Our mapping group carries a survey laser scanner from room to room on a tripod, which is slow and leaves gaps.
We need a four-wheel mobile robot that takes the scanner to a station, stops, scans and drives on.

1. Quantity: 12 a year.
2. Size with instruments fitted: at most 900 mm long, 660 mm wide and 950 mm high. Mass at most 60 kg, so that two people can load it into a van.
3. It turns on the spot, reaches 0.75 m/s, crosses 20 mm door sills and climbs ramps of 1 in 12. Cable covers 65 mm high must pass under the body.
4. It carries our survey scanner: 240 x 100 x 200 mm, 5.1 kg, 19 V, 40 W. The foot is 66 mm across, with a 3/8-16 tripod thread and a 4 mm locating hole 24 mm off its axis. The head turns full circle, and its mirror must sit at least 650 mm above the floor. The scanner comes off without tools and goes back in the same heading.
5. Facing forward: a ring lidar (104 mm round, 72 mm high, lowest beam 15 degrees down) and a stereo camera (165 x 30 x 30 mm), both with 1/4-20 threads. The camera must not block the lidar. A flat-scanning lidar, 76 mm square, watches behind.
6. A touch display (356 x 182 mm, VESA 75) that a standing person can read, and a computer (197 x 205 x 50 mm, VESA 100).
7. Room for 5 kg of trial equipment. The top must bear 200 N in all.
8. 24 V on board, with outlets for trial equipment. A mapping run lasts 2.5 hours. The battery is changed without tools.
9. An emergency stop within easy reach. The robot holds on a ramp with the power off, yet can be released and pushed by hand; it must not drive while released.
10. Indoor use, IP20.
11. Drives and electronics can be reached with the wheels on.

**Design reasoning**

**What a turn on the spot demands**

The hardest regular duty is turning, not climbing. My first mass budget is 45 kg, but a count piece by piece comes nearer 52 kg. With 5 kg of trial equipment I size the drive for 57 kg.

Car-type steering cannot turn the robot on the spot. Two driven wheels with castors can, but a 75 mm castor at a 20 mm sill needs a push of 1.9 times its load. A 250 mm wheel needs 0.65 times. So I take four driven 250 x 80 pneumatic wheels, fixed in direction, and accept that the tyres scrub. The air in them is the only springing.

With axles 381 mm apart and wheels 520 mm apart, turning at a friction of 0.8 takes at most 0.8 x 57 x 9.81 / 2 x 190.5 / 260 x 0.125 = 20 N m a side. A ramp of 1 in 12 takes only 57 x 9.81 / 12 x 0.125 = 6 N m for both sides together.

**Two motors, side by side**

One 200 W brushless gearmotor a side drives both its wheels. It gives 0.64 N m at 3,000 rpm. Through 40:1, a 15 to 17 tooth chain stage and 80% efficiency that is 0.64 x 45.3 x 0.8 = 23 N m rated, and 31.6 N m at the driver's 15 A limit. Wheel speed is 3,000 / 45.3 = 66 rpm, or 0.87 m/s. A 60:1 gearhead would pull harder but stop at 0.58 m/s.

A motor is 214 mm long with gearhead, brake and encoder, and its shaft adds 40 mm. Two end to end need 508 mm. Even a robot 660 mm wide has only about 481 mm between its walls. So the motors lie side by side across the middle, 76 mm apart, and each reaches its two axles through one 48-link and one 64-link chain.

The spring brakes hold 0.5 x 45.3 = 23 N m a side, well above what the ramp asks.

**An axle module that slides**

If one wheel takes a side's whole torque, its chain pulls 31.6 / 0.0259 = 1.2 kN. That bends the axle more than the wheel does: 1.22 kN x 37.3 mm is 46 N m at the inner bearing, or 58 MPa in a 20 mm section. C45 steel carries that easily. The inner 6004 bearing then sees 1,220 x 73 / 36 = 2.5 kN, about half its static rating.

Both bearings sit in one bore of a turned aluminium housing, so their alignment does not depend on the welded body. The module goes in through the side wall. It slides 2 mm inward to close a chain and 6 mm outward to tighten it, so no tensioners are needed.

**A folded body that locates itself**

A moulded shell needs tools that 12 a year cannot justify. A frame of profile with panels passes wheel loads through many clamped joints. I choose laser-cut, bent and welded steel sheet of 1.52 mm, with 2.28 mm rails lining the walls at the axles. Two bulkheads stand in slots in the floor, so they need little fixture. They tie the rails together against the wheels' tilting moment. The motor brackets' feet lie between them.

The floor is 80 mm up. Screw heads below it leave 76.7 mm.

**Seeing past each other on the portal**

The scanner needs height and a clear circle. On a single mast, 1 g fore and aft gives 50 N x 0.48 m = 24 N m at the deck, on a foot only 40 mm deep. Two posts 310 mm apart take part of that as a push and pull, 77 N at most, and share the rest as bending in two feet. They are 40 x 80 aluminium profile, sawn and tapped, with a beam of the same profile between them.

The scanner's head sweeps a radius of 130 mm. Its axis stands 208 mm behind the ring lidar's, which leaves 26 mm between the bodies at any heading.

The lidar stands on a 36.5 mm riser. Taken from mid-height, its lowest beam then passes the camera's far corners, 120 mm from its axis, by 36 + 36.5 - 120 x 0.268 - 30 = 10 mm. A 27 mm riser would leave about 1 mm, and no room for the beam's own thickness. The price is some of the scanner's view ahead: past the lidar it ends 6 degrees down instead of 8. The scanner still shades roughly 75 degrees of the ring lidar's rear view, and the tail lidar watches behind, in a level plane about 117 mm above the floor.

A captive 3/8-16 hand screw under the beam draws the scanner down over a 4 mm pin, which sets the heading. The display leans at 47 degrees on bent cheeks beside the front post and stays inside the wheels' width.

**Power, stop and release**

A 24 V, 20 Ah pack holds 480 Wh. I expect 160 W on average over a mapping run, which gives 3 hours. Both drives at their limit draw 30 A, behind a 35 A breaker. With everything else at full load the peak is 41 A, which the breaker must bear for short times; that is to be tested.

The stop button stands 650 mm above the floor, where the fingers of a hanging arm end. On the tail panel, at about 250 mm, a standing person would have to stoop. A bent bracket of 4.76 mm aluminium holds it on the tail post, 30 mm behind the scanner's sweep. A blow of 250 N bends the bracket to 250 x 90 / 192 = 117 MPa at its screws, and it yields at 160 or more. The button is 118 mm below the mirror and at most 190 mm out, so about 32 degrees down or more, where the scanner's own head should already block the view; that is to be checked.

The button has two contacts. One drops the drives' contactor; the other cuts the brakes' supply and the driver's enable. Its lead unplugs at the tail panel, and without it both circuits are open. Two knobs under the front lid pull the brake levers. A switch on each lever opens the contactor's circuit, so a released robot cannot drive.

Motors, chains, bearings, wheels, converters and all sensors are bought.

**Cables and the lift-off deck**

Computer, power box and portal stand on one 4.76 mm aluminium deck. Five leads from the body unplug above it and pass through two bushes of 22 mm bore. With the leads of the stop button, the tail lidar and the game controller unplugged as well, twelve screws free the deck, and a 360 x 256 mm hatch opens over electronics and motors. The deck rests on the 1 mm heads of its rivet nuts and squeezes a 1.5 mm foam gasket by a third.

**Order of assembly**

The body is welded and coated first. Axle modules go in from the sides and motors through the hatch; the chains are closed there and tensioned. Battery tray, electronics plate, tail panel and wheels follow. The deck is built up on the bench and lowered on. Display, scanner and front lid come last.

**Check against the brief**

- Size: met, 809 x 600 x 836 mm over tail lidar, tyres and scanner.
- Mass: met on estimate, 45 to 52 kg; to be weighed. Loading by two people: missed as long as the body has no handles.
- Speed: met, 0.87 m/s. Turning: met, 20 of 23 N m; grippier floors draw on the peak.
- Ramp: met, 6 N m against 46 N m of drive and 45 N m of brake.
- Sill: to be tested. With the load spread evenly, the other pair must push 0.65 x 140 = 91 N a wheel, and grip allows 112 N. Trial equipment placed far forward uses up that margin, and the climbing wheels' own drive must then help.
- Clearance: met, 76.7 mm.
- Scanner: met, mirror at 768 mm, hand screw and pin.
- Forward sensors: fitted on their 1/4-20 threads. Whether 10 mm over the camera's corners is enough for the beam's own thickness is to be tested. Tail lidar: met.
- Computer: met, on VESA 100. Display: fitted on VESA 75, but its middle is only about 436 mm above the floor, so reading it while standing is to be tested.
- Trial equipment: the 5 kg is counted in the sums, but room is partly missed. The largest patch free of bushes and cables is about 165 x 95 mm, behind the computer, and the game controller has to leave it. A shelf between the posts, above the power box, must add the rest; its size, clear of the scanner's hand screw, has to be worked out.
- Deck load of 200 N: to be tested. I estimate about 33 MPa in the body sheet, which yields at about 180.
- Run time: 3 hours by calculation, without trial equipment, which may draw 480 / 2.5 - 160 = 32 W on average; to be tested. Four 24 V outlets: met. Battery change: met, with two thumb screws, two straps and a plug.
- Emergency stop: met, 650 mm above the floor. That the scanner does not see the button is to be checked.
- Holding, and no drive while released: met, by the spring brakes and the levers' switches. Pushing by hand: to be tested, since it turns both gearheads.
- IP20: to be tested with the finger probe.
- Access with the wheels on: met for electronics with the deck off, and for motors with the electronics plate out as well; missed for chain tension and axle bearings. I ask the buyer whether a wheel, which one screw holds, may come off for these two jobs.

Some weak spots stay open. Tightening a chain means taking that wheel off, which waits for the buyer's answer. An emergency stop, or a stall on one chain, may leave a slight set in the floor beside a motor bracket's outer screw, so the floor needs doublers there, still to be sized. The tail lidar is the rearmost part by 1 mm and has no guard; it needs a bar behind it, clear of its scanning plane. The stop button's contacts hang under their bracket without a cover, though their terminals are finger-safe; a cover must shield them from knocks.

Two people lift 52 kg by the body, and square edges would cut their hands. So all laser-cut edges are rounded to about 0.5 mm on a brush machine before bending, and the sawn ends of the profile are filed. Only the holes for self-clinching nuts need square edges, or the nuts would not hold. They are cut small and drilled to size after brushing.

I do not accept that the body has no lifting handles. It must get four, with seats worked out for the thin sheet.

Handles, shelf, doublers, lidar guard and contact cover are not in the model that follows, nor are the rounded edges, which the drawings must specify. I hold its release until all of this is done and the buyer has answered about the wheels.

design.py (build123d, millimetres) builds the pieces and their assembly, and ends with product, the parts list, where each made piece names the folder of its shop programs. Its other words: bodies: what moves as one, the first standing still; joins: how the copies of a body hold; joints: a tree, each at 0 in the pose drawn; couples: gears, screws, belts and cables; rolls: how it runs on the floor; cables: drawn only; order: each copy with the way it comes from, and how far; show: about six seconds of the product at work; comes_out: pulls right out; along: threaded on before the wire is fixed; carries: the load of its use; yearly: how many are made in a year; spec: the ratings, loads, sizes and flows of such a product; drives: what moves each axis; tools: tool points with their payload. Part 1 of 4:

FILE: design.py
"""Four-wheel skid-steer robot with a survey laser scanner. It drives toward +y; the switch panel is on its tail."""

import math

from build123d import *


# Sheet and plate gauges
SHEET, RAIL_SHEET, PLATE_3, PLATE_5, PLATE_8, PLATE_10 = 1.52, 2.28, 3.04, 4.76, 7.94, 9.53

# Fasteners: clearance holes, heads (diameter, height, key) and self-clinching nuts (hole, body, height)
QUARTER, THREE_EIGHTHS = 6.35, 9.525  # tripod threads 1/4-20 and 3/8-16 UNC
CLEAR = {3: 3.4, 4: 4.5, 5: 5.5, 6: 6.6, 8: 9, QUARTER: 7}
PITCH = {3: 0.5, 4: 0.7, 5: 0.8, 6: 1, 8: 1.25, QUARTER: 25.4 / 20, THREE_EIGHTHS: 25.4 / 16}
TAP_DRILL = {3: 2.5, 4: 3.3, 5: 4.2, 6: 5, 8: 6.8, THREE_EIGHTHS: 8}
CAP_HEAD = {3: (5.5, 3, 2.5), 4: (7, 4, 3), 5: (8.5, 5, 4), 6: (10, 6, 5), 8: (13, 8, 6), QUARTER: (9.5, 6.35, 4.76)}
BUTTON_HEAD = {3: (5.7, 1.65, 2), 4: (7.6, 2.2, 2.5), 5: (9.5, 2.75, 3), 6: (10.5, 3.3, 4), 8: (14, 4.4, 5)}
SUNK_HEAD = 2.24  # head of an ISO 10642 screw, in diameters
CLINCH = {3: (4.2, 6.3, 1.5), 4: (5.4, 7.9, 2), 5: (6.4, 8.7, 2), 6: (8.7, 11, 4), 8: (10.5, 12.7, 5.5)}
CHAMFER = 0.5  # lead-in on bores, spigots and shaft ends

# Wheels
WHEELBASE, TRACK = 381, 520
TYRE_D, TYRE_W = 250, 80
AXLE_Z = TYRE_D / 2
TREAD_BLOCKS, TREAD_DEPTH, TYRE_WALL = 36, 3, 7
BEAD_D, BEAD_W = 100, 55  # seat of a 3.00-4 tyre
RIM_D, RIM_FLANGE = 116, 4
RIM_FACE = BEAD_W / 2 + RIM_FLANGE
RIM_BORE, RIM_SPLIT, RIM_WEB, RIM_DISH = 91, 10, 5, 4  # the halves meet RIM_SPLIT outboard of the tyre's middle
SPOKES, SPOKE_W, WINDOW_IN, WINDOW_OUT, WINDOW_R = 4, 16, 22, 44, 5.5
VALVE_D, VALVE_Z, VALVE_SLOT = 8, 15, 10
RIM_SCREW_PCD, RIM_TAP = 80, 13  # the screws that hold the halves together against the tyre's pressure
HUB_D, HUB_FLANGE_D, HUB_FLANGE, HUB_BACK, HUB_NOSE, WHEEL_PCD = 34, 70, 6, -20, 28, 54
HUB_SEAT = RIM_SPLIT - RIM_WEB
HUB_PLAY = 0.06  # of the hub's spigot in the rims

# Body
BODY_W, BODY_L, FLOOR_Z, TOP_Z = 424, 720, 80, 250
TOP_L, SIDE_L, NOSE_W, SLOPE = 448, 534, 190, 35
BODY_H = TOP_Z - FLOOR_Z
WALL_X = BODY_W / 2 - SHEET
CORNER = math.degrees(math.atan2(BODY_L - SIDE_L, BODY_W - NOSE_W))
HATCH_W, HATCH_L, HATCH_R = 360, 256, 12
LID_OPENING, LID_OPENING_Y, LID_OPENING_S, LID_OPENING_R = 244, 186, 118, 8  # over the battery, from y on the top to s down the front slope
LID_W, LID_Y, LID_S, LID_CORNER, LID_SCREWS = 288, 179, 128, 16, [(-133, 45), (133, 45)]
RAIL_L, RAIL_TOP, RAIL_FLANGE, RAIL_WINDOW = 480, 170, 24, (184, 58)
BULKHEAD_Y, BULKHEAD_FLANGE, BULKHEAD_NOTCH, BULKHEAD_TAB, BULKHEAD_TAB_X = 104, 26, 8, 20, (-120, 120)
BULKHEAD_WINDOWS, BULKHEAD_WINDOW_H, BULKHEAD_WINDOW_Z = [(-163, 40), (-52, 88), (52, 88), (163, 40)], 67, 123.5  # x and width; the chains pass the outer ones
TAB_ROOM = 0.2  # round a bulkhead's tabs, and at the ends of its flange
CROSS_W, CROSS_H, TIE_SLOT, TIE_X = 50, 22, (8, 3), range(-140, 141, 56)

# Drive: on each side one gear motor between the axles, with a chain to each
AXLE_D, AXLE_PLAY, JOURNAL_GRIP, COLLAR_D, AXLE_TAP, CENTRE_HOLE = 20, 0.02, 0.01, 25, 20, 3.5
KEY_W, KEY_DEPTH, KEY_TOP = 6, 3.5, 12.8  # DIN 6885
HUB_KEY, SPROCKET_KEY = 32, 22
CLIP_T, CLIP_GROOVE, CLIP_SLOT = 1.2, 19, 1.3  # DIN 471
BORE_CLIP_T, BORE_CLIP_GROOVE, BORE_CLIP_SLOT = 1.75, 44.5, 1.85  # DIN 472
BEARING_D, BEARING_W, BEARING_RING_D, BEARING_X = 42, 12, 27, (185, 221)  # 6004-2RS
END_PLAY = 0.1  # at each circlip and at the housing's lip
HOUSING_D, HOUSING_PILOT, HOUSING_PILOT_L, HOUSING_LIP, HOUSING_LIP_D = 52, 56, 7, 3, 36
HOUSING_FLANGE_D, HOUSING_FLATS, HOUSING_FLANGE, HOUSING_SLOT, HOUSING_PLAY = 100, 76, 8, 7, 0.3
RAIL_PLAY = 1.3  # of a housing's pilot in the rail, so that the wall's slot alone guides it
HOUSING_SCREWS = [(x * 32, y * 26) for x in (-1, 1) for y in (-1, 1)]
SLIDE_IN, SLIDE_OUT = 2, 6  # a housing slides inward to close its chain and outward to tighten it, by 2% of the long one
SLIDE, SLIDE_Y = SLIDE_IN + SLIDE_OUT, (WHEELBASE + SLIDE_OUT - SLIDE_IN) / 2
CHAIN_PITCH, ROLLER_D, LINK_H, LINK_IN, LINK_OUT, CHAIN_W = 9.525, 6.35, 8.26, 5.72, 8.53, 13.5  # 06B-1
TEETH, MOTOR_TEETH, SHORT_LINKS, LONG_LINKS = 17, 15, 48, 64
SPROCKET_X, SPROCKET_T, SPROCKET_L = 151, 5.3, 25
SPROCKET_D, SPROCKET_HUB, MOTOR_SPROCKET_D, MOTOR_SPROCKET_HUB = 55, 40, 49, 34
SHORT_CHAIN_X, LONG_CHAIN_X = SPROCKET_X + SPROCKET_T / 2, SPROCKET_X + SPROCKET_L - SPROCKET_T / 2
COLLAR_X, CLIP_X = BEARING_X[1] + BEARING_W, SPROCKET_X - END_PLAY
SPACER_D, SPACER_BORE = 25, 20.2
SPACER_L, SPROCKET_SPACER_L = BEARING_X[1] - BEARING_X[0] - BEARING_W, BEARING_X[0] - SPROCKET_X - SPROCKET_L
HUB_X, AXLE_FROM, AXLE_END = TRACK / 2 + HUB_BACK, CLIP_X - 3.5, TRACK / 2 + HUB_NOSE - 1
HUB_KEY_X = (HUB_X + AXLE_END) / 2
HOUSING_FROM, HOUSING_TO = BEARING_X[0] - HOUSING_LIP, HUB_X - 1
MOTOR_D, GEARHEAD_L, MOTOR_L, BRAKE_D, BRAKE_L, ENCODER_L = 60, 86, 88, 46, 25, 15
MOTOR_PILOT, MOTOR_PCD, MOTOR_TAP, SHAFT_D, SHAFT_L, SHAFT_KEY = 32, 44, 10, 16, 40, 5
SHAFT_KEY_TOP = SHAFT_D / 2 + 2.3  # DIN 6885
MOTOR_X, MOTOR_Y = SPROCKET_X + SPROCKET_L - SHAFT_L, (LONG_LINKS - SHORT_LINKS) * CHAIN_PITCH / 4
LEVER_REACH, LEVER_STOP = 35, 22  # of a brake's release lever, and from it to the stop for the cable's sheath
RATIO, MOTOR_NM, MOTOR_RPM, MOTOR_AMPS, DRIVER_AMPS, GEAR_YIELD = 40, 0.64, 3000, 11, 15, 0.8
BRACKET_L, BRACKET_TOP, BRACKET_END, BRACKET_FOOT, BRACKET_R = 200, 56, 30, 54, 6
BRACKET_HOLES = [(x, y) for x in (-20, -38) for y in (-88, 88)]

# Battery, with its breaker, the fuses and the brake releases on the tray's shelf
BATTERY, BATTERY_Y, BATTERY_SOCKET = (200, 76, 100), 274, (82, -20)
TRAY_L, TRAY_W, TRAY_H, TRAY_STOP, TRAY_TAB, TRAY_BACK, TRAY_SHELF = 236, 82, 34, 204, 30, 138, 45
TRAY_HOLES = [(x, y) for x in (-110, 110) for y in (-28, 28)]
STRAP_W, STRAP_T, STRAP_X, STRAP_Z = 25, 1.2, (-50, 50), 20
SERVICE_Y, BREAKER_X, FUSE_X, RELEASE_X = -65, 92, (-22, 0, 22), (-50, 50)  # the fuses of charge socket, main switch and outlets
BREAKER, SMALL_HOLE, RELEASE_HOLE = (40, 19, 45), 12.2, 10.2

# Electronics
SHELF_W, SHELF_L = 356, 250
SHELF_HOLES = [(x * 120, y * 118) for x in (-1, 1) for y in (-1, 1)]
SHELF_GROMMETS = [(-110, MOTOR_Y), (110, -MOTOR_Y)]
BOARD_W, BOARD_L, BOARD_T, BOARD_AT, BOARD_LIFT = 120, 90, 1.6, (-20, 66), 8
BOARD_HOLES = [(x * (BOARD_W / 2 - 5), y * (BOARD_L / 2 - 5)) for x in (-1, 1) for y in (-1, 1)]
BOARD_PLUGS = {"supply": (-40, -36), "stop": (-24, -36), "reset": (-11, -36), "meter": (-1, -36), "driver": (15, -36), "left brake": (38, -36),
               "right brake": (-36, 36), "coil": (-16, 36), "inertial unit": (8, 36), "receiver": (24, 36)}
BOARD_USB_Y = 6
DRIVER, DRIVER_AT, DRIVER_FOOT, DRIVER_PLUG_Z = (110, 76, 26), (25, -66), 3, 18
DRIVER_HOLES = [(x * 50, y * 32) for x in (-1, 1) for y in (-1, 1)]
DRIVER_PLUGS = {"right motor": (-32, 30, 16), "minus": (-14, 30, 8), "plus": (-2, 30, 8), "chopper": (12, 30, 10), "left motor": (32, 30, 16),
                "right encoder": (-28, -30, 16), "signal": (0, -30, 16), "left encoder": (28, -30, 16)}  # x, y and width
DIN_L, DIN_W, DIN_H, DIN_AT, DIN_SCREWS = 90, 35, 7.5, (-100, -62), 78  # EN 60715 top-hat rail
TERMINALS, TERMINAL_W, TERMINAL_L, TERMINAL_H, TERMINAL_X, END_CLAMP = 6, 8.2, 48, 38, 4, (6, 44, 30)
DIODE_X = TERMINAL_X - (TERMINALS + 1) / 2 * TERMINAL_W
END_CLAMP_X = (DIODE_X - (TERMINAL_W + END_CLAMP[0]) / 2, TERMINAL_X + (TERMINALS * TERMINAL_W + END_CLAMP[0]) / 2)
EAR, EAR_T = 10, 3  # screw ears of the small modules
CONTACTOR, CONTACTOR_AT = (44, 40, 42), (110, 28)
CHOPPER, CHOPPER_AT = (44, 30, 26), (110, 96)
IMU, IMU_AT = (36, 36, 14), (-135, 92)

# Tail: places are x and the distance down the slope
PANEL_W, PANEL_L, PANEL_S = 220, 88, 52
PANEL_HOLES = [(x * 104, PANEL_S + y * 38) for x in (-1, 1) for y in (-1, 1)]
OPENING_W, OPENING_L, OPENING_R = 206, 62, 8
STOP_SOCKET_AT = (-85, 44)  # GX16, for the stop button's lead
METER_AT, METER, METER_CUT = (-24, 36), (56, 28), (53, 25)
USB_AT, USB, USB_CUT = [(17, 36), (54, 36)], (15, 26), (12, 23)
ROCKER_AT, ROCKER, ROCKER_CUT = (84, 37), (25, 31), (22, 28.5)
SOCKET_AT, SOCKET_HOLE = [(-17 + 26 * k, 68) for k in range(4)], 16.2  # GX16
CHARGE_AT, RESET_AT = (-44, 70), (83, 68)  # GX12, and a 12 mm button
TAIL_W, TAIL_FROM, TAIL_TO, TAIL_SHELF, TAIL_R = 84, 98, 176, 80, 6
TAIL_BOLTS = [(-22, 122), (22, 122)]
TAIL_SLOT = (16, 24)
TAIL_LIDAR, TAIL_LIDAR_H, TAIL_HEAD_D, TAIL_HEAD_H, TAIL_LIDAR_Y, TAIL_LIDAR_SCREWS = 76, 18, 64, 28, 43, 42
TAIL_SOCKET, TAIL_PLUG_L = (0, 43.5, -2), 20  # the lidar's socket looks up through the bracket's slot

# Deck
DECK_W, DECK_L, DECK_R = 412, 352, 6
RIVET_HOLE, RIVET_HEAD, RIVET_BEHIND, RIVET_THREAD, GASKET_T = 7, 1, 6.8, 5.5, 1.5  # the deck bears on the nuts' heads and squeezes the foam by a third
DECK_Z = TOP_Z + RIVET_HEAD
DECK_TOP = DECK_Z + PLATE_5
POST_Y = 155
CROSS_SCREWS = (-196, -100, 100, 196)
DECK_SCREWS = [(x, y * POST_Y) for y in (-1, 1) for x in CROSS_SCREWS] + [(x * CROSS_SCREWS[-1], y * POST_Y / 3) for x in (-1, 1) for y in (-1, 1)]
HEAD_ROOM = 18  # round the post screws' heads
GROMMET_HOLE, GROMMET_BORE, GROMMET_LIP = 25, 22, 2
GROMMETS = [(160, 105), (47, 70)]  # their bores pass the leads' plugs, so that the deck lifts off
GROMMET_CABLES = [[(0, 0, 6)], [(0, -5, 4), (5, 1, 3.5), (-5, 1, 3.5), (0, 6, 2)]]  # x, y and diameter
PC, PC_AT, PC_R, PC_VESA = (197, 205, 50), (-74, 22), 16, 100  # VESA 100
PC_LID, PC_LID_AT = 122, (0, -38)
PC_SOCKETS = [(x, z) for z in (16, 34) for x in range(-62, 11, 24)]  # on its back, clear of the post
AERIAL_AT, AERIAL_H, AERIAL_FOOT = (-42, 88), 95, 30
BOX, BOX_AT, BOX_LIP = (118, 180, 125), (127, -55), 20
COVER_SCREW_Y, COVER_SCREW_Z, COVER_GAP = 65, 12, 0.5
CONVERTER, CONVERTER_Y, CONVERTER_SOCKETS = (64, 32, 24), (-42, -6, 30), 46
SWITCH, SWITCH_X, SWITCH_Z, SWITCH_SCREWS = (95, 22, 62), 8, 88, 60
BOX_OUTLET_Z, BOX_INLET_X, INLET_PLUG_L = 30, 33, 36
BOX_SOCKET_Z, BOX_SOCKET_TOP, BOX_PLUG_Z, BOX_PLUG_TAIL = 22, (36, -15), 22, 22  # M12 sockets with angled plugs
RECEIVER, RECEIVER_AT = (50, 30, 16), (-16, 50)  # on the cover
PAD_AT, PAD_TURN = (-122, -152), 4

# Portal of 40 x 80 profile with 8 mm slots
PROFILE_W, PROFILE_H, SLOT_PITCH, CORE_D, PROFILE_R = 80, 40, 40, 6.8, 3
SLOT_W, SLOT_LIP, SLOT_DEPTH, PROFILE_WALL = 8.2, 4.5, 12.25, 2
CORES = (-SLOT_PITCH / 2, SLOT_PITCH / 2)
END_TAP, COUNTERBORE_D, COUNTERBORE = 24, 15, 13
TAIL_POST_L, NOSE_POST_L, BEAM_L = 310, 370, 2 * POST_Y
BEAM_Z = DECK_TOP + TAIL_POST_L + PROFILE_H / 2
BEAM_TOP = BEAM_Z + PROFILE_H / 2
P_CLIP_W, P_CLIP_T, P_CLIP_ARM = 10, 1.2, 10.5
POST_CLIP_Z, BEAM_CLIP_Y = (380, 530), 108
STOP_Z, STOP_HOLE, STOP_OUT, STOP_REACH, STOP_W, STOP_LEG = 611, 22.3, 90, 112, 64, 95  # the stop button's bracket, on the back of the tail post
STOP_SCREW_Z, STOP_CLIP_Z = 541, 440
SCANNER_Y = -90
MOUNT_W, MOUNT_L, MOUNT_Y = 130, 260, -22
MOUNT_SCREWS = [(x, y) for x in CORES for y in (-138, 0)]
ADAPTER_D, ADAPTER_H = 66, 21
SPIGOT_D, SPIGOT_H, ADAPTER_PCD, ADAPTER_TAP, ADAPTER_BORE, ADAPTER_THREAD = 24, 3, 46, 12, 11, 6
HAND_SCREW_L, HAND_SCREW_TIP, HAND_SCREW_NECK, HAND_SCREW_HOLE = 76.2, 12, 7.5, 10  # it stands 5.7 out of the adapter, for an ISO 1222 tripod socket
PIN_R, PIN_L, PIN_OUT = 24, 12, 5  # keys the scanner's heading
HEAD_W, HEAD_L, HEAD_Y = 136, 140, 136
HEAD_Z = DECK_TOP + NOSE_POST_L
LIDAR_Y, LIDAR_D, LIDAR_H, LIDAR_RING = 118, 104, 72, 13
LIDAR_SCREW_L = 50.8
RISER_D, RISER_BORE, RISER_H = 100, 78, 36.5  # the lidar's lowest beam, 15 degrees down, passes over the camera
DOWEL_D, DOWEL_L, DOWEL_X, DOWEL_GRIP, DOWEL_HOLE = 4, 50, 44, 0.03, 4.2
CAMERA, CAMERA_Y, CAMERA_SCREWS, CAMERA_BASE = (165, 30, 30), 190, 90, 120

# Scanner
SCANNER_W, SCANNER_D, SCANNER_H, SCANNER_TURN = 240, 100, 200, -47
SCANNER_Z = BEAM_TOP + PLATE_10 + ADAPTER_H
FOOT_H, SHELL_Z, SHELL_TOP, SHELL_WALL = 30, 22, 198, 2.5
FOOT_SOCKET_Z = 8
FRAME_W, FRAME_GAP, BRIDGE_TOP, BRIDGE_W = 68, 54, 120, 64
MIRROR_Z, ROTOR_D, MIRROR_D = 132, 58, 34
SPINDLE_D, SPINDLE_TOP, PAN_BORE, PAN_BEARING, PAN_BEARING_Z = 25, 82, 52, (37, 7), (34, 64)
PAN_MOTOR_Z, PAN_MOTOR_H, PAN_GAP_D, PAN_DISC_Z = 45, 15, 42, 76

# Display
CRADLE_W, CRADLE_H, LEAN = 362, 200, 47
CRADLE_WINDOW, CRADLE_WINDOW_U = (100, 90), 110
DISPLAY, DISPLAY_VESA, BEZEL = (356, 182, 10), 75, 9  # VESA 75
DISPLAY_AT = (-196, POST_Y, 429)
CLIP_L, CLIP_W, CLIP_H, CLIP_FOOT, CLIP_U, CLIP_TAP = 24, 19.05, 12.7, 8.6, 165, 7.5
CLIP_ROOM = 0.4  # between a clip and the display
CHEEK_FLANGE, CHEEK_L, CHEEK_R, CHEEK_EDGE, CHEEK_Z = 50, 100, 4, -8, (425, 535)
CHEEK_SCREW_Z, CHEEK_SLOT = (442, 518), (-66, 472)
USB_HUB, USB_HUB_AT = (46, 24, 14), (-112, 468)
PLUG_V, PLUG_TIP, PLUG_L, PLUG_TAIL = (-76, -42), (8, 12, 4.5), 24, 8

UP = (Align.CENTER, Align.CENTER, Align.MIN)
DOWN = (Align.CENTER, Align.CENTER, Align.MAX)
FLIP = Rot(180, 0, 0)


def sin(degrees):
    return math.sin(math.radians(degrees))


def cos(degrees):
    return math.cos(math.radians(degrees))


def tan(degrees):
    return math.tan(math.radians(degrees))


def pair(distance):
    return (-distance / 2, distance / 2)


def square(side):
    return [(x, y) for x in pair(side) for y in pair(side)]


def folded(outside, t, radius=None):
    """Section of bent sheet: the corners of its outside, counter-clockwise, and the inside radius."""
    radius, corners = radius or t, [Vector(c) for c in outside]
    inward = [Vector(a.Y - b.Y, b.X - a.X).normalized() for a, b in zip(corners, corners[1:])]
    inside = [c + (m + n) * (t / (1 + m.dot(n))) for c, m, n in zip(corners, inward[:1] + inward, inward + inward[-1:])]
    with BuildSketch() as section:
        Polygon(*corners, *inside[::-1], align=None)
        for a, b, m, n in zip(corners[1:], inside[1:], inward, inward[1:]):
            outer, inner = (a, b) if m.cross(n).Z > 0 else (b, a)
            fillet(section.vertices().sort_by_distance(outer)[0], radius + t)
            fillet(section.vertices().sort_by_distance(inner)[0], radius)
    return section.sketch


def half_section(*corners):
    """Section of a turned piece about z: (radius, z), with a third number for a chamfer."""
    with BuildSketch() as section:
        Polygon(*[c[:2] for c in corners], align=None)
        for r, z, size in (c for c in corners if len(c) == 3):
            chamfer(section.vertices().sort_by_distance((r, z))[0], size)
    return Plane.XZ * section.sketch


def tapped_hole(d, depth):
    """What a blind thread takes away below z = 0, with the drilled hole beyond it."""
    r, drilled = TAP_DRILL[d] / 2, depth + 4 * PITCH[d]
    with BuildPart() as hole:
        revolve(half_section((0, 0), (0, -drilled - r / tan(59)), (r, -drilled), (r, -depth), (d / 2, -depth), (d / 2, 0)), Axis.Z)
    return hole.part


def slope(height):
    """The tail's slope, for a top face at that height: x across, y up the slope."""
    return Plane((0, -TOP_L / 2, height), x_dir=(1, 0, 0), z_dir=(0, -sin(SLOPE), cos(SLOPE)))


FRONT_SLOPE = Plane(Rot(0, 0, 180) * slope(0).location)


def downhill(*places):
    return [(x, -s) for x, s in places]


def under_hood(y):
    """Height of the hood's underside over the tub's, where it slopes."""
    return BODY_H - SHEET / cos(SLOPE) - (y - TOP_L / 2) * tan(SLOPE)


def ears(size):
    return [(x, 0) for x in pair(size[0] + EAR)]


def shifted(places, by):
    return [(x + by[0], y + by[1]) for x, y in places]


# ---------------------------------------------------------------- body


def housing_cutouts(play, screw_hole):
    """For both axles of a side: the slot that a housing's pilot slides in, and the holes for its screws."""
    with BuildSketch() as cutouts:
        with GridLocations(2 * SLIDE_Y, 0, 2, 1):
            SlotCenterToCenter(SLIDE, HOUSING_PILOT + play)
            with Locations(HOUSING_SCREWS):
                Circle(screw_hole / 2)
    return cutouts.sketch


def make_tub():
    """Floor and both side walls."""
    side_end = SIDE_L / 2 - SHEET * cos(CORNER)
    knee = TOP_L / 2 - SHEET * tan(SLOPE / 2)
    flat, end = BODY_W / 2 - 2 * SHEET, BODY_L / 2 - SHEET
    nose = NOSE_W / 2 - SHEET * tan(CORNER / 2)
    cutouts = housing_cutouts(HOUSING_PLAY, CLEAR[6])
    with BuildPart() as tub:
        extrude(Plane.XZ * folded([(-BODY_W / 2, BODY_H), (-BODY_W / 2, 0), (BODY_W / 2, 0), (BODY_W / 2, BODY_H)], SHEET), side_end, both=True)
        with BuildSketch(Plane.YZ) as wall:
            Polygon((-side_end, 0), (side_end, 0), (side_end, under_hood(side_end)), (knee, BODY_H - SHEET), (-knee, BODY_H - SHEET), (-side_end, under_hood(side_end)), align=None)
            fillet(wall.vertices().group_by(Axis.Y)[-1], SHEET)
        extrude(amount=BODY_W, both=True, mode=Mode.INTERSECT)
        with BuildSketch() as floor:
            shoulder = end - (flat - nose) * tan(CORNER)
            Polygon((flat, -shoulder), (flat, shoulder), (nose, end), (-nose, end), (-flat, shoulder), (-flat, -shoulder), (-nose, -end), (nose, -end), align=None)
            fillet(floor.vertices().filter_by(lambda v: abs(v.Y) > shoulder + 1), SHEET)
        extrude(amount=SHEET)
        with BuildSketch(Plane.YZ):
            with Locations((0, AXLE_Z - FLOOR_Z)):
                add(cutouts)
        extrude(amount=BODY_W, both=True, mode=Mode.SUBTRACT)
        with BuildSketch():
            with Locations([(s * (MOTOR_X + x), y) for s in (1, -1) for x, y in BRACKET_HOLES]):
                Circle(CLEAR[6] / 2)
            with Locations(shifted(TRAY_HOLES, (0, BATTERY_Y))):
                Circle(CLEAR[5] / 2)
            with Locations([(x, y) for x in BULKHEAD_TAB_X for y in pair(2 * BULKHEAD_Y + SHEET)]):
                Rectangle(BULKHEAD_TAB + TAB_ROOM, SHEET + TAB_ROOM)
        extrude(amount=SHEET, mode=Mode.SUBTRACT)
    return tub.part


def make_nose():
    """End face with both corner faces; the origin lies under the middle of its outside."""
    run, back = (BODY_W - NOSE_W) / 2, (BODY_L - SIDE_L) / 2
    length, bend = math.hypot(run, back), 2 * SHEET * tan(CORNER / 2)
    low = under_hood(BODY_L / 2 - SHEET * sin(SLOPE))
    high = under_hood(SIDE_L / 2 - SHEET * sin(SLOPE) * cos(CORNER) ** 2)
    with BuildPart() as nose:
        extrude(folded([(BODY_W / 2, -back), (NOSE_W / 2, 0), (-NOSE_W / 2, 0), (-BODY_W / 2, -back)], SHEET), low, dir=(0, 0, 1))
        with BuildSketch(Plane((NOSE_W / 2, 0, 0), x_dir=(cos(CORNER), -sin(CORNER), 0), z_dir=(-sin(CORNER), -cos(CORNER), 0))):
            Polygon((bend, low), (length, low), (length, high), align=None)
        gable = extrude(amount=SHEET)
        mirror(gable, about=Plane.YZ)
    return nose.part


def make_hood():
    """Top and both slopes; the origin lies on the top face."""
    drop = (BODY_L - TOP_L) / 2 * tan(SLOPE)
    shoulder, tip = (SIDE_L - TOP_L) / 2 / cos(SLOPE), (BODY_L - TOP_L) / 2 / cos(SLOPE)
    with BuildPart() as hood:
        extrude(Plane.YZ * folded([(BODY_L / 2, -drop), (TOP_L / 2, 0), (-TOP_L / 2, 0), (-BODY_L / 2, -drop)], SHEET), BODY_W / 2, both=True)
        with BuildSketch(slope(0), FRONT_SLOPE):
            Polygon((BODY_W / 2, -shoulder), (NOSE_W / 2, -tip), (BODY_W / 2, -tip), align=None)
            mirror(about=Plane.YZ)
        extrude(amount=2 * SHEET, both=True, mode=Mode.SUBTRACT)
        with BuildSketch():
            RectangleRounded(HATCH_W, HATCH_L, HATCH_R)
            with Locations(DECK_SCREWS):
                Circle(RIVET_HOLE / 2)
            with GridLocations(SLOT_PITCH, 2 * POST_Y, 2, 2):
                Circle(HEAD_ROOM / 2)
        extrude(amount=-SHEET, mode=Mode.SUBTRACT)
        with BuildSketch(slope(0)):
            with Locations((0, -PANEL_S)):
                RectangleRounded(OPENING_W, OPENING_L, OPENING_R)
            with Locations(downhill(*PANEL_HOLES)):
                Circle(CLINCH[4][0] / 2)
            with Locations(downhill(*TAIL_BOLTS)):
                Circle(CLINCH[8][0] / 2)
        extrude(amount=-SHEET, mode=Mode.SUBTRACT)
        with BuildSketch():  # the opening over the battery runs through the front bend
            with Locations((0, TOP_L / 2)):
                RectangleRounded(LID_OPENING, TOP_L - 2 * LID_OPENING_Y, LID_OPENING_R)
        extrude(amount=-2 * SHEET, mode=Mode.SUBTRACT)
        with BuildSketch(FRONT_SLOPE):
            RectangleRounded(LID_OPENING, 2 * LID_OPENING_S, LID_OPENING_R)
            with Locations(downhill(*LID_SCREWS)):
                Circle(CLINCH[4][0] / 2)
        extrude(amount=-2 * SHEET, mode=Mode.SUBTRACT)
    return hood.part


def make_service_lid():
    """Lies over the hood's front bend, and shares its origin."""
    tip = FRONT_SLOPE.from_local_coords((0, -LID_S, SHEET))
    with BuildPart() as lid:
        extrude(Plane.YZ * folded([(tip.Y, tip.Z), (TOP_L / 2 + SHEET * tan(SLOPE / 2), SHEET), (LID_Y, SHEET)], SHEET, 2 * SHEET), LID_W / 2, both=True)
        fillet(lid.edges().filter_by(Axis.Z).group_by(Axis.Y)[0], 5)
        fillet(lid.edges().filter_by(Axis((0, 0, 0), FRONT_SLOPE.z_dir)).group_by(Axis.Y)[-1], LID_CORNER)
        with BuildSketch(FRONT_SLOPE):
            with Locations(downhill(*LID_SCREWS)):
                Circle(CLEAR[4] / 2)
        extrude(amount=SHEET, mode=Mode.SUBTRACT)
    return lid.part


def make_bearing_rail():
    """Lines a side wall and carries the nuts of both axle housings; the origin lies on the wall, at the height of the axles."""
    foot, top = FLOOR_Z + 2 * SHEET - AXLE_Z, RAIL_TOP - AXLE_Z
    cutouts = housing_cutouts(RAIL_PLAY, CLINCH[6][0])
    with BuildPart() as rail:
        extrude(Plane.XZ * folded([(0, foot), (0, top), (-RAIL_FLANGE, top)], RAIL_SHEET), RAIL_L / 2, both=True)
        with BuildSketch(Plane.YZ):
            add(cutouts)
            RectangleRounded(*RAIL_WINDOW, 12)
        extrude(amount=-RAIL_SHEET, mode=Mode.SUBTRACT)
    return rail.part


def make_bulkhead():
    """Ties both rails to each other and stiffens the floor beside the motor brackets; the origin lies on the floor, on the face toward the motors."""
    high, wide, flange = RAIL_TOP - FLOOR_Z - SHEET, WALL_X - RAIL_SHEET, WALL_X - RAIL_FLANGE - TAB_ROOM
    with BuildPart() as bulkhead:
        extrude(Plane.YZ * folded([(BULKHEAD_FLANGE, high), (0, high), (0, -SHEET)], SHEET), wide, both=True)
        with BuildSketch(Plane.XZ):
            Rectangle(2 * wide, high - BULKHEAD_NOTCH, align=(Align.CENTER, Align.MIN))
            Rectangle(2 * flange, high, align=(Align.CENTER, Align.MIN))
            with Locations([(x, 0) for x in BULKHEAD_TAB_X]):
                Rectangle(BULKHEAD_TAB, 2 * SHEET)
            for x, width in BULKHEAD_WINDOWS:
                with Locations((x, BULKHEAD_WINDOW_Z - FLOOR_Z - SHEET)):
                    RectangleRounded(width, BULKHEAD_WINDOW_H, 5, mode=Mode.SUBTRACT)
        extrude(amount=-BULKHEAD_FLANGE, mode=Mode.INTERSECT)
        with Locations([(x, y - BULKHEAD_Y) for x, y in SHELF_HOLES if y > 0]):
            Hole(CLINCH[4][0] / 2)
    return bulkhead.part


def make_cross_member():
    """Channel under a post, from wall to wall."""
    with BuildPart() as member:
        extrude(Plane.YZ * folded([(CROSS_W / 2, -CROSS_H), (CROSS_W / 2, 0), (-CROSS_W / 2, 0), (-CROSS_W / 2, -CROSS_H)], SHEET), WALL_X, both=True)
        with Locations([(x, 0) for x in CROSS_SCREWS]):
            Hole(RIVET_HOLE / 2)
        with Locations([(x, 0) for x in CORES]):
            Hole(HEAD_ROOM / 2)
        with BuildSketch(Plane.XZ):  # for the ties that keep the leads off the chains
            with Locations([(x, 7 - CROSS_H) for x in TIE_X]):
                SlotOverall(*TIE_SLOT)
        extrude(amount=CROSS_W, both=True, mode=Mode.SUBTRACT)
    return member.part


# ---------------------------------------------------------------- drive and wheels; z of an axle is the distance from the robot's middle


AXLE_R, JOURNAL_R = (AXLE_D - AXLE_PLAY) / 2, (AXLE_D + JOURNAL_GRIP) / 2
JOURNAL_FROM = BEARING_X[0] - 1
AXLE_OUTLINE = [(0, AXLE_FROM + CENTRE_HOLE), (CENTRE_HOLE * tan(30), AXLE_FROM), (AXLE_R, AXLE_FROM, CHAMFER), (AXLE_R, CLIP_X - CLIP_SLOT), (CLIP_GROOVE / 2, CLIP_X - CLIP_SLOT),
                (CLIP_GROOVE / 2, CLIP_X), (AXLE_R, CLIP_X), (AXLE_R, JOURNAL_FROM), (JOURNAL_R, JOURNAL_FROM), (JOURNAL_R, COLLAR_X),
                (COLLAR_D / 2, COLLAR_X, CHAMFER), (COLLAR_D / 2, HUB_X, CHAMFER), (AXLE_R, HUB_X), (AXLE_R, AXLE_END, CHAMFER), (0, AXLE_END)]
KEYWAYS = [(AXLE_FROM - KEY_W, SPROCKET_X + SPROCKET_L), (HUB_KEY_X - HUB_KEY / 2, HUB_KEY_X + HUB_KEY / 2)]  # from and to; the inner one is open at the axle's end


def make_drive_axle():
    end_thread = tapped_hole(8, AXLE_TAP)
    with BuildPart() as shaft:
        revolve(half_section(*AXLE_OUTLINE), Axis.Z)
        with Locations((0, 0, AXLE_END)):
            add(end_thread, mode=Mode.SUBTRACT)
        with BuildSketch(Plane.YZ.offset(AXLE_D / 2 - KEY_DEPTH)):
            for low, high in KEYWAYS:
                with Locations((0, (low + high) / 2)):
                    SlotOverall(high - low, KEY_W, rotation=90)
        extrude(amount=KEY_DEPTH, mode=Mode.SUBTRACT)
    return shaft.part


BORE_CLIP_X = COLLAR_X + END_PLAY
HOUSING_OUTLINE = [(HOUSING_LIP_D / 2, HOUSING_FROM), (HOUSING_D / 2, HOUSING_FROM, CHAMFER), (HOUSING_D / 2, BODY_W / 2 - HOUSING_PILOT_L), (HOUSING_PILOT / 2, BODY_W / 2 - HOUSING_PILOT_L, 1),
                   (HOUSING_PILOT / 2, BODY_W / 2), (HOUSING_FLANGE_D / 2, BODY_W / 2, CHAMFER), (HOUSING_FLANGE_D / 2, BODY_W / 2 + HOUSING_FLANGE, CHAMFER), (HOUSING_D / 2, BODY_W / 2 + HOUSING_FLANGE),
                   (HOUSING_D / 2, HOUSING_TO, CHAMFER), (BEARING_D / 2, HOUSING_TO, 1), (BEARING_D / 2, BEARING_X[0] - END_PLAY), (HOUSING_LIP_D / 2, BEARING_X[0] - END_PLAY)]


def make_bearing_housing():
    """Holds both bearings of an axle in one bore. Its flange lies on the outside of the wall and keeps the axle square to it."""
    with BuildPart() as housing:
        revolve(half_section(*HOUSING_OUTLINE), Axis.Z)
        with Locations((0, 0, BORE_CLIP_X)):
            Cylinder(BORE_CLIP_GROOVE / 2, BORE_CLIP_SLOT, align=UP, mode=Mode.SUBTRACT)
        with BuildSketch():
            Rectangle(2 * HOUSING_FLANGE_D, HOUSING_FLATS)
            with Locations(HOUSING_SCREWS):
                SlotCenterToCenter(SLIDE, HOUSING_SLOT, mode=Mode.SUBTRACT)
        extrude(amount=HOUSING_TO, mode=Mode.INTERSECT)
    return housing.part


def sleeve_outline(bore, outside, length):
    return [(bore / 2, 0, CHAMFER), (outside / 2, 0, CHAMFER), (outside / 2, length, CHAMFER), (bore / 2, length, CHAMFER)]


def make_axle_spacer():
    """Between the inner rings of the bearings."""
    with BuildPart() as spacer:
        revolve(half_section(*sleeve_outline(SPACER_BORE, SPACER_D, SPACER_L)), Axis.Z)
    return spacer.part


def make_sprocket_spacer():
    with BuildPart() as spacer:
        revolve(half_section(*sleeve_outline(SPACER_BORE, SPACER_D, SPROCKET_SPACER_L)), Axis.Z)
    return spacer.part


HUB_R = (HUB_D - HUB_PLAY) / 2
HUB_OUTLINE = [(AXLE_D / 2, HUB_BACK, CHAMFER), (HUB_R, HUB_BACK, CHAMFER), (HUB_R, HUB_SEAT - HUB_FLANGE), (HUB_FLANGE_D / 2, HUB_SEAT - HUB_FLANGE, CHAMFER),
               (HUB_FLANGE_D / 2, HUB_SEAT, CHAMFER), (HUB_R, HUB_SEAT), (HUB_R, HUB_NOSE, CHAMFER), (AXLE_D / 2, HUB_NOSE, CHAMFER)]


def make_wheel_hub():
    """z = 0 is the tyre's middle, as on the rims."""
    with BuildPart() as hub:
        revolve(half_section(*HUB_OUTLINE), Axis.Z)
        with PolarLocations(WHEEL_PCD / 2, SPOKES):
            Hole(CLEAR[8] / 2)
        with Locations((KEY_TOP / 2, 0)):
            Box(KEY_TOP, KEY_W, 3 * HUB_NOSE, mode=Mode.SUBTRACT)
    return hub.part


def make_end_washer():
    with BuildPart() as washer:
        Cylinder(HUB_D / 2, PLATE_5, align=UP)
        Hole(CLEAR[8] / 2)
    return washer.part


def make_motor_bracket():
    """The origin lies on the gearhead's face, at the height of its axis. The foot reaches from bulkhead to bulkhead, which take the motor's torque."""
    foot = FLOOR_Z + SHEET - AXLE_Z
    with BuildPart() as bracket:
        extrude(Plane.XZ * folded([(PLATE_5 - BRACKET_FOOT, foot), (PLATE_5, foot), (PLATE_5, MOTOR_D / 2)], PLATE_5, BRACKET_R), BRACKET_L / 2, both=True)
        with BuildSketch(Plane.YZ) as outline:
            end = [(BRACKET_L / 2, foot), (BRACKET_L / 2, foot + BRACKET_END)]
            Polygon(*end, *[(MOTOR_Y - y, MOTOR_D / 2) for y in pair(BRACKET_TOP)], *[(-y, z) for y, z in end[::-1]], align=None)
            fillet(outline.vertices().filter_by(lambda v: v.Y > foot + 1), 10)
        extrude(amount=BRACKET_FOOT, both=True, mode=Mode.INTERSECT)
        fillet(bracket.edges().filter_by(Axis.Z).group_by(Axis.X)[0], 5)
        with BuildSketch(Plane.YZ):
            with Locations((MOTOR_Y, 0)):
                Circle((MOTOR_PILOT + 0.3) / 2)
                with PolarLocations(MOTOR_PCD / 2, 4, 45):
                    Circle(CLEAR[5] / 2)
        extrude(amount=PLATE_5, mode=Mode.SUBTRACT)
        with Locations(BRACKET_HOLES):
            Hole(CLINCH[6][0] / 2)
    return bracket.part


# ---------------------------------------------------------------- battery tray, electronics plate, tail


def make_battery_tray():
    """Its back rises to a shelf under the service lid."""
    side, shelf = TRAY_W / 2, TRAY_BACK - SHEET
    with BuildPart() as tray:
        extrude(Plane.YZ * folded([(-side - TRAY_SHELF, shelf), (-side, shelf), (-side, 0), (side, 0), (side, TRAY_H)], SHEET), TRAY_L / 2, both=True)
        fillet(tray.edges().filter_by(Axis.Y).group_by(Axis.Y)[-1].group_by(Axis.Z)[-1], 5)
        fillet(tray.edges().filter_by(Axis.Z).group_by(Axis.Y)[0], 5)
        for places, d in (((BREAKER_X, *FUSE_X), SMALL_HOLE), (RELEASE_X, RELEASE_HOLE)):
            with Locations([(x, SERVICE_Y) for x in places]):
                Hole(d / 2)
        with GridLocations(TRAY_L, 0, 2, 1):  # notches that free the end stops
            Box(TRAY_L - TRAY_STOP + 6 * SHEET, TRAY_TAB + 4 * SHEET, 2 * SHEET, mode=Mode.SUBTRACT)
        reach, high = TRAY_STOP / 2 + SHEET, (TRAY_L - TRAY_STOP) / 2
        extrude(Plane.XZ * folded([(-reach, high), (-reach, 0), (reach, 0), (reach, high)], SHEET), TRAY_TAB / 2, both=True)
        with BuildSketch(Plane.XZ):
            with Locations([(x, STRAP_Z) for x in STRAP_X]):
                SlotCenterToCenter(STRAP_W, 4)
        extrude(amount=TRAY_W, both=True, mode=Mode.SUBTRACT)
        with Locations(TRAY_HOLES):
            Hole(CLINCH[5][0] / 2)
    return tray.part


MODULE_SCREWS = [*shifted(DRIVER_HOLES, DRIVER_AT), *shifted(ears(CONTACTOR), CONTACTOR_AT), *shifted(ears(IMU), IMU_AT), *shifted(ears(CHOPPER), CHOPPER_AT)]
DIN_HOLES = shifted([(x, 0) for x in pair(DIN_SCREWS)], DIN_AT)


def make_electronics_plate():
    """Lies on both bulkheads, and keeps hands and leads off the chains."""
    with BuildPart() as plate:
        with BuildSketch():
            RectangleRounded(SHELF_W, SHELF_L, 8)
        extrude(amount=SHEET)
        with Locations(SHELF_HOLES):
            Hole(CLEAR[4] / 2)
        with Locations(SHELF_GROMMETS):
            Hole(GROMMET_HOLE / 2)
        with Locations(*MODULE_SCREWS, *DIN_HOLES, *shifted(BOARD_HOLES, BOARD_AT)):
            Hole(CLINCH[3][0] / 2)
    return plate.part


def make_control_board():
    with BuildPart() as board:
        with BuildSketch():
            Rectangle(BOARD_W, BOARD_L)
        extrude(amount=BOARD_T)
        with Locations(BOARD_HOLES):
            Hole(3.2 / 2)
    return board.part


def make_switch_panel():
    """Lies on the tail's slope, with its origin on the hood's bend."""
    with BuildPart() as panel:
        with BuildSketch():
            with Locations((0, -PANEL_S)):
                RectangleRounded(PANEL_W, PANEL_L, 3)
            for places, size in (([METER_AT], METER_CUT), (USB_AT, USB_CUT), ([ROCKER_AT], ROCKER_CUT)):
                with Locations(downhill(*places)):
                    Rectangle(*size, mode=Mode.SUBTRACT)
        extrude(amount=SHEET)
        for places, d in (([STOP_SOCKET_AT, *SOCKET_AT], SOCKET_HOLE), ([CHARGE_AT, RESET_AT], SMALL_HOLE), (PANEL_HOLES, CLEAR[4])):
            with Locations(downhill(*places)):
                Hole(d / 2)
    return panel.part


def make_tail_bracket():
    """A leg on the slope and a level shelf; the origin lies where their undersides meet."""
    leg = TAIL_TO - TAIL_FROM
    on_leg = Plane((0, 0, 0), x_dir=(1, 0, 0), z_dir=slope(0).z_dir)
    with BuildPart() as bracket:
        extrude(Plane.YZ * folded([(-TAIL_SHELF, 0), (0, 0), (leg * cos(SLOPE), leg * sin(SLOPE))], PLATE_5, TAIL_R), TAIL_W / 2, both=True)
        fillet(bracket.edges().filter_by(Axis.Z).group_by(Axis.Y)[0], 3)
        with BuildSketch(on_leg):
            with Locations([(x, TAIL_TO - s) for x, s in TAIL_BOLTS]):
                Circle(CLEAR[8] / 2)
            with Locations((0, TAIL_SLOT[1] / 4)):  # the cable's slot runs right through the bend
                Rectangle(TAIL_SLOT[0], TAIL_SLOT[1] / 2)
        extrude(amount=2 * PLATE_5, both=True, mode=Mode.SUBTRACT)
        with Locations((0, -TAIL_SLOT[1] / 8)):
            Box(TAIL_SLOT[0], TAIL_SLOT[1] / 4, 4 * PLATE_5, mode=Mode.SUBTRACT)
        with Locations([(x, y - TAIL_LIDAR_Y, PLATE_5) for x, y in square(TAIL_LIDAR_SCREWS)]):
            CounterSinkHole(CLEAR[3] / 2, SUNK_HEAD * 3 / 2, counter_sink_angle=90)
    return bracket.part


# ---------------------------------------------------------------- deck and portal

CONVERTER_SCREWS = [(x, y) for y in CONVERTER_Y for x, _ in ears(CONVERTER)]
POST_SCREWS = [(x, y) for y in pair(2 * POST_Y) for x in CORES]


def make_deck():
    with BuildPart() as deck:
        with BuildSketch():
            RectangleRounded(DECK_W, DECK_L, DECK_R)
        extrude(amount=PLATE_5)
        with Locations([(x, y, PLATE_5) for x, y in DECK_SCREWS]):
            CounterSinkHole(CLEAR[5] / 2, SUNK_HEAD * 5 / 2, counter_sink_angle=90)
        for places, d in ((POST_SCREWS, CLEAR[8]), (GROMMETS, GROMMET_HOLE), (shifted(square(PC_VESA), PC_AT), CLEAR[4]), (shifted(CONVERTER_SCREWS, BOX_AT), 4)):
            with Locations(places):
                Hole(d / 2)
    return deck.part


def make_deck_gasket():
    with BuildPart() as gasket:
        with BuildSketch():
            RectangleRounded(DECK_W, DECK_L, DECK_R)
            RectangleRounded(HATCH_W, HATCH_L, HATCH_R, mode=Mode.SUBTRACT)
        extrude(amount=GASKET_T)
        with Locations(DECK_SCREWS):
            Hole(11 / 2)
        with Locations(POST_SCREWS):
            Hole(HEAD_ROOM / 2)
    return gasket.part


def profile_section():
    """40 x 80 with six slots, two cores and five hollows."""
    half, mouth = PROFILE_H / 2, SLOT_W / 2
    flank = [(mouth, 0), (mouth, -SLOT_LIP), (7, -SLOT_LIP), (7, -PROFILE_WALL), (10.5, -PROFILE_WALL), (10.5, -7.5), (5.75, -SLOT_DEPTH)]
    slots = [*(Pos(x, s * half) * Rot(0, 0, 90 - 90 * s) for x in CORES for s in (1, -1)), *(Pos(s * PROFILE_W / 2, 0) * Rot(0, 0, -90 * s) for s in (1, -1))]
    hollow = [(SLOT_DEPTH, 5.75), (7.5, 10.5), (7.5, half - PROFILE_WALL)]
    with BuildSketch() as section:
        RectangleRounded(PROFILE_W, PROFILE_H, PROFILE_R)
        with Locations(slots):
            Polygon(*[(-x, y) for x, y in flank], *flank[::-1], align=None, mode=Mode.SUBTRACT)
        Polygon(*hollow, *[(-x, y) for x, y in hollow[::-1]], *[(-x, -y) for x, y in hollow], *[(x, -y) for x, y in hollow[::-1]], align=None, mode=Mode.SUBTRACT)
        with GridLocations(PROFILE_W - 9.5, PROFILE_H - 9.5, 2, 2):
            RectangleRounded(5.5, 5.5, 1, mode=Mode.SUBTRACT)
        with Locations([(x, 0) for x in CORES]):
            Circle(CORE_D / 2, mode=Mode.SUBTRACT)
    return section.sketch


def profile(length, tapped, cross=None, middle=None):
    """A length of profile along z. tapped: the ends whose cores take M8; cross: the height of two counterbored holes from +y; middle: that of a hole through the middle hollow."""
    with BuildPart() as bar:
        extrude(profile_section(), length, dir=(0, 0, 1))
        with Locations([(x, 0, z) for x in CORES for z in tapped]):
            Cylinder(8 / 2, 2 * END_TAP, mode=Mode.SUBTRACT)
        if cross:
            with Locations([Pos(x, PROFILE_H / 2, cross) * Rot(-90, 0, 0) for x in CORES]):
                CounterBoreHole(CLEAR[8] / 2, COUNTERBORE_D / 2, COUNTERBORE)
        if middle:
            with Locations(Pos(0, 0, middle) * Rot(-90, 0, 0)):
                Hole(HAND_SCREW_HOLE / 2)
    return bar.part


def make_tail_post():
    return profile(TAIL_POST_L, (0, TAIL_POST_L))


def make_stop_bracket():
    """Holds the stop button behind the scanner's sweep; the origin lies on the tail post's back, at the height of the shelf's top."""
    with BuildPart() as bracket:
        extrude(Plane.YZ * folded([(0, -STOP_LEG), (0, 0), (-STOP_REACH, 0)], PLATE_5, TAIL_R), STOP_W / 2, both=True)
        fillet(bracket.edges().filter_by(Axis.Z).group_by(Axis.Y)[0], 10)
        fillet(bracket.edges().filter_by(Axis.Y).group_by(Axis.Z)[0], 5)
        with Locations((0, -STOP_OUT)):
            Hole(STOP_HOLE / 2)
        with BuildSketch(Plane.XZ):
            with Locations([(x, STOP_SCREW_Z - STOP_Z) for x in CORES]):
                Circle(CLEAR[6] / 2)
        extrude(amount=PLATE_5, mode=Mode.SUBTRACT)
    return bracket.part


def make_nose_post():
    return profile(NOSE_POST_L, (0, NOSE_POST_L), BEAM_Z - DECK_TOP)


BEAM_HOLES = (BEAM_L - PROFILE_H / 2, POST_Y - PROFILE_H / 2 - SCANNER_Y)  # over the tail post, and under the scanner


def make_beam():
    return profile(BEAM_L, (0,), *BEAM_HOLES)


ADAPTER_SCREWS = [(ADAPTER_PCD / 2 * cos(a), ADAPTER_PCD / 2 * sin(a)) for a in range(0, 360, 90)]


def make_scanner_plate():
    with BuildPart() as plate:
        with BuildSketch():
            with Locations((0, MOUNT_Y)):
                RectangleRounded(MOUNT_W, MOUNT_L, 3)
        extrude(amount=PLATE_10)
        with Locations([(x, y, PLATE_10) for x, y in MOUNT_SCREWS]):
            CounterSinkHole(CLEAR[6] / 2, SUNK_HEAD * 6 / 2, counter_sink_angle=90)
        with Locations((0, SCANNER_Y)):
            Hole((SPIGOT_D + 0.3) / 2)
            with Locations([Pos(x, y) * FLIP for x, y in ADAPTER_SCREWS]):
                CounterSinkHole(CLEAR[5] / 2, SUNK_HEAD * 5 / 2, counter_sink_angle=90)
    return plate.part

ADAPTER_OUTLINE = [(THREE_EIGHTHS / 2, -SPIGOT_H), (SPIGOT_D / 2, -SPIGOT_H, CHAMFER), (SPIGOT_D / 2, 0), (ADAPTER_D / 2, 0, CHAMFER), (ADAPTER_D / 2, ADAPTER_H, CHAMFER),
                   (ADAPTER_BORE / 2, ADAPTER_H), (ADAPTER_BORE / 2, ADAPTER_THREAD), (THREE_EIGHTHS / 2, ADAPTER_THREAD)]
ADAPTER_PIN = (PIN_R * sin(SCANNER_TURN), -PIN_R * cos(SCANNER_TURN))


def make_scanner_adapter():
    """The hand screw's tip is wound through the 3/8-16 thread, and is then captive in the bore above it."""
    thread = tapped_hole(5, ADAPTER_TAP)
    with BuildPart() as adapter:
        revolve(half_section(*ADAPTER_OUTLINE), Axis.Z)
        with Locations([Pos(x, y) * FLIP for x, y in ADAPTER_SCREWS]):
            add(thread, mode=Mode.SUBTRACT)
        with Locations(ADAPTER_PIN):
            Hole((DOWEL_D - DOWEL_GRIP) / 2)
    return adapter.part


def make_lidar_riser():
    with BuildPart() as riser:
        revolve(half_section(*sleeve_outline(RISER_BORE, RISER_D, RISER_H)), Axis.Z)
        with GridLocations(2 * DOWEL_X, 0, 2, 1):
            Hole(DOWEL_HOLE / 2)
    return riser.part


def make_head_plate():
    with BuildPart() as plate:
        with BuildSketch():
            with Locations((0, HEAD_Y)):
                RectangleRounded(HEAD_W, HEAD_L, 3)
        extrude(amount=PLATE_8)
        with Locations([(x, POST_Y, PLATE_8) for x in CORES]):
            CounterSinkHole(CLEAR[8] / 2, SUNK_HEAD * 8 / 2, counter_sink_angle=90)
        with Locations((0, LIDAR_Y)):
            Hole(CLEAR[QUARTER] / 2)
            with GridLocations(2 * DOWEL_X, 0, 2, 1):
                Hole((DOWEL_D - DOWEL_GRIP) / 2)
        with Locations([(x, CAMERA_Y) for x in pair(CAMERA_SCREWS)]):
            Hole(CLEAR[QUARTER] / 2)
    return plate.part


# ---------------------------------------------------------------- display mount; x along the display, y up its face, z out of it

DISPLAY_PLANE = Plane(DISPLAY_AT, x_dir=(0, -1, 0), z_dir=(-sin(LEAN), 0, cos(LEAN)))
CLIP_SCREWS = [(u, v) for v in pair(CRADLE_H - CLIP_FOOT) for u in pair(2 * CLIP_U)]


def behind_display(x, z):
    """A point of the robot's end view, in the y and z of the display."""
    p = DISPLAY_PLANE.to_local_coords(Vector(x, POST_Y, z))
    return p.Y, p.Z


def make_display_cradle():
    with BuildPart() as cradle:
        with BuildSketch():
            RectangleRounded(CRADLE_W, CRADLE_H, 3)
            with GridLocations(2 * CRADLE_WINDOW_U, 0, 2, 1):
                RectangleRounded(*CRADLE_WINDOW, 12, mode=Mode.SUBTRACT)
        extrude(amount=-PLATE_3)
        with Locations(square(DISPLAY_VESA)):
            Hole(CLEAR[4] / 2)
        with Locations(CLIP_SCREWS):
            Hole(CLEAR[3] / 2)
    return cradle.part


def make_display_clip():
    """Stands on the cradle, with its lip over the display's edge at -y; the origin lies under its screw."""
    thread = tapped_hole(3, CLIP_TAP)
    with BuildPart() as clip:
        with Locations((0, CLIP_FOOT / 2)):
            Box(CLIP_L, CLIP_W, CLIP_H, align=(Align.CENTER, Align.MAX, Align.MIN))
        with Locations((0, -CLIP_FOOT / 2)):
            Box(CLIP_L, CLIP_W, DISPLAY[2] + CLIP_ROOM, align=(Align.CENTER, Align.MAX, Align.MIN), mode=Mode.SUBTRACT)
        add(FLIP * thread, mode=Mode.SUBTRACT)
    return clip.part


def make_near_cheek():
    """Screwed to the post's -y face, with a flange behind the cradle."""
    face, reach = PROFILE_H / 2, 250
    with BuildPart() as cheek:
        extrude(Plane.XZ * folded([(CHEEK_FLANGE, -PLATE_3), (face, -PLATE_3), (face, -reach)], PLATE_3, CHEEK_R), reach, both=True)
        with BuildSketch(Plane.YZ) as outline:
            low, high = CHEEK_Z
            corners = [behind_display(*p) for p in ((-PROFILE_W / 2, low), (CHEEK_EDGE, low), (CHEEK_EDGE, high), (-PROFILE_W / 2, high))]
            Polygon((-CHEEK_L / 2, 0), (-CHEEK_L / 2, -20), *corners, (CHEEK_L / 2, -20), (CHEEK_L / 2, 0), align=None)
            fillet(outline.vertices().filter_by(lambda v: v.Y < 0), 6)
            with Locations([behind_display(CORES[0], z) for z in CHEEK_SCREW_Z]):
                Circle(CLEAR[6] / 2, mode=Mode.SUBTRACT)
            with Locations(behind_display(*CHEEK_SLOT)):  # for a cable tie
                SlotOverall(26, 6, rotation=-LEAN, mode=Mode.SUBTRACT)
        extrude(amount=CHEEK_FLANGE, mode=Mode.INTERSECT)
        fillet(cheek.edges().filter_by(Axis.Z).group_by(Axis.X)[-1], 5)
        with Locations([(DISPLAY_VESA / 2, v) for v in pair(DISPLAY_VESA)]):
            Hole(CLEAR[4] / 2)
    return cheek.part


def make_far_cheek():
    near = make_near_cheek()
    with BuildPart() as cheek:
        add(mirror(near, about=Plane.YZ, mode=Mode.PRIVATE))
    return cheek.part


# ---------------------------------------------------------------- power box

COVER_SCREWS = [(y, COVER_SCREW_Z) for y in pair(2 * COVER_SCREW_Y)]


def make_power_box():
    """Floor with two end walls and two low lips for the cover."""
    w, l, h = BOX[0] / 2 - SHEET, BOX[1] / 2, BOX[2] - SHEET - COVER_GAP
    with BuildPart() as box:
        extrude(Plane.YZ * folded([(-l, h), (-l, 0), (l, 0), (l, h)], SHEET), w - COVER_GAP, both=True)
        fillet(box.edges().filter_by(Axis.Y).group_by(Axis.Z)[-1], SHEET)
        with GridLocations(2 * w, 0, 2, 1):  # room for the lips' bends, with corner reliefs
            Box(4 * SHEET, 2 * l, 3 * SHEET, align=UP, mode=Mode.SUBTRACT)
        extrude(Plane.XZ * folded([(-w, BOX_LIP), (-w, 0), (w, 0), (w, BOX_LIP)], SHEET), l - 3 * SHEET, both=True)
        with BuildSketch(Plane.YZ):
            with Locations(COVER_SCREWS):
                Circle(CLINCH[3][0] / 2)
        extrude(amount=w, both=True, mode=Mode.SUBTRACT)
        with Locations(CONVERTER_SCREWS):
            Hole(CLEAR[4] / 2)
        with BuildSketch(Plane.XZ):
            with Locations((0, BOX_SOCKET_Z)):
                Circle(SMALL_HOLE / 2)
        extrude(amount=l, mode=Mode.SUBTRACT)
        with BuildSketch(Plane.XZ):
            with Locations((0, BOX_OUTLET_Z)):
                Circle(GROMMET_HOLE / 2)
            with Locations((BOX_INLET_X, BOX_OUTLET_Z)):
                Circle(SOCKET_HOLE / 2)
            with Locations([(SWITCH_X + x, SWITCH_Z) for x in pair(SWITCH_SCREWS)]):
                Circle(CLEAR[3] / 2)
        extrude(amount=-l, mode=Mode.SUBTRACT)
    return box.part


def make_box_cover():
    w, l, h = BOX[0] / 2, BOX[1] / 2, BOX[2]
    with BuildPart() as cover:
        extrude(Plane.XZ * folded([(w, 1), (w, h), (-w, h), (-w, 1)], SHEET), l, both=True)
        fillet(cover.edges().filter_by(Axis.X).group_by(Axis.Z)[0], 2)
        with BuildSketch(Plane.YZ):
            with Locations(COVER_SCREWS):
                Circle(CLEAR[3] / 2)
        extrude(amount=w, both=True, mode=Mode.SUBTRACT)
        with Locations(BOX_SOCKET_TOP):
            Hole(SMALL_HOLE / 2)
        with Locations(shifted(ears(RECEIVER), RECEIVER_AT)):
            Hole(CLINCH[3][0] / 2)
    return cover.part


# ---------------------------------------------------------------- standard fasteners


def make_cap_screw(d, length):
    across, high, key = CAP_HEAD[d]
    with BuildPart() as screw:
        revolve(half_section((0, -length), (d / 2, -length, min(0.12 * d, 0.6)), (d / 2, 0), (across / 2, 0), (across / 2, high, 0.05 * across), (0, high)), Axis.Z)
        with BuildSketch(Plane.XY.offset(high)):
            RegularPolygon(key / 2, 6, major_radius=False)
        extrude(amount=-0.55 * high, mode=Mode.SUBTRACT)
    return screw.part


def make_button_screw(d, length):
    across, high, key = BUTTON_HEAD[d]
    tip = min(0.12 * d, 0.6)
    with BuildPart() as screw:
        with BuildSketch(Plane.XZ):
            with BuildLine():
                Polyline((0.62 * key, high), (0, high), (0, -length), (d / 2 - tip, -length), (d / 2, tip - length), (d / 2, 0), (across / 2, 0), (across / 2, 0.15 * high))
                RadiusArc((across / 2, 0.15 * high), (0.62 * key, high), -0.6 * across)
            make_face()
        revolve(axis=Axis.Z)
        with BuildSketch(Plane.XY.offset(high)):
            RegularPolygon(key / 2, 6, major_radius=False)
        extrude(amount=-0.6 * high, mode=Mode.SUBTRACT)
    return screw.part


def make_sunk_screw(d, length):
    r = SUNK_HEAD * d / 2
    with BuildPart() as screw:
        revolve(half_section((0, -length), (d / 2, -length, 0.1 * d), (d / 2, d / 2 - r), (r, 0), (0, 0)), Axis.Z)
        with BuildSketch():
            RegularPolygon(BUTTON_HEAD[d][2] / 2, 6, major_radius=False)
        extrude(amount=-0.4 * d, mode=Mode.SUBTRACT)
    return screw.part


def make_set_screw(d):
    """8 long."""
    with BuildPart() as screw:
        revolve(half_section((0, -8), (d / 2, -8, 0.6), (d / 2, 0), (0, 0)), Axis.Z)
        with BuildSketch():
            RegularPolygon(d / 4, 6, major_radius=False)
        extrude(amount=-3, mode=Mode.SUBTRACT)
    return screw.part
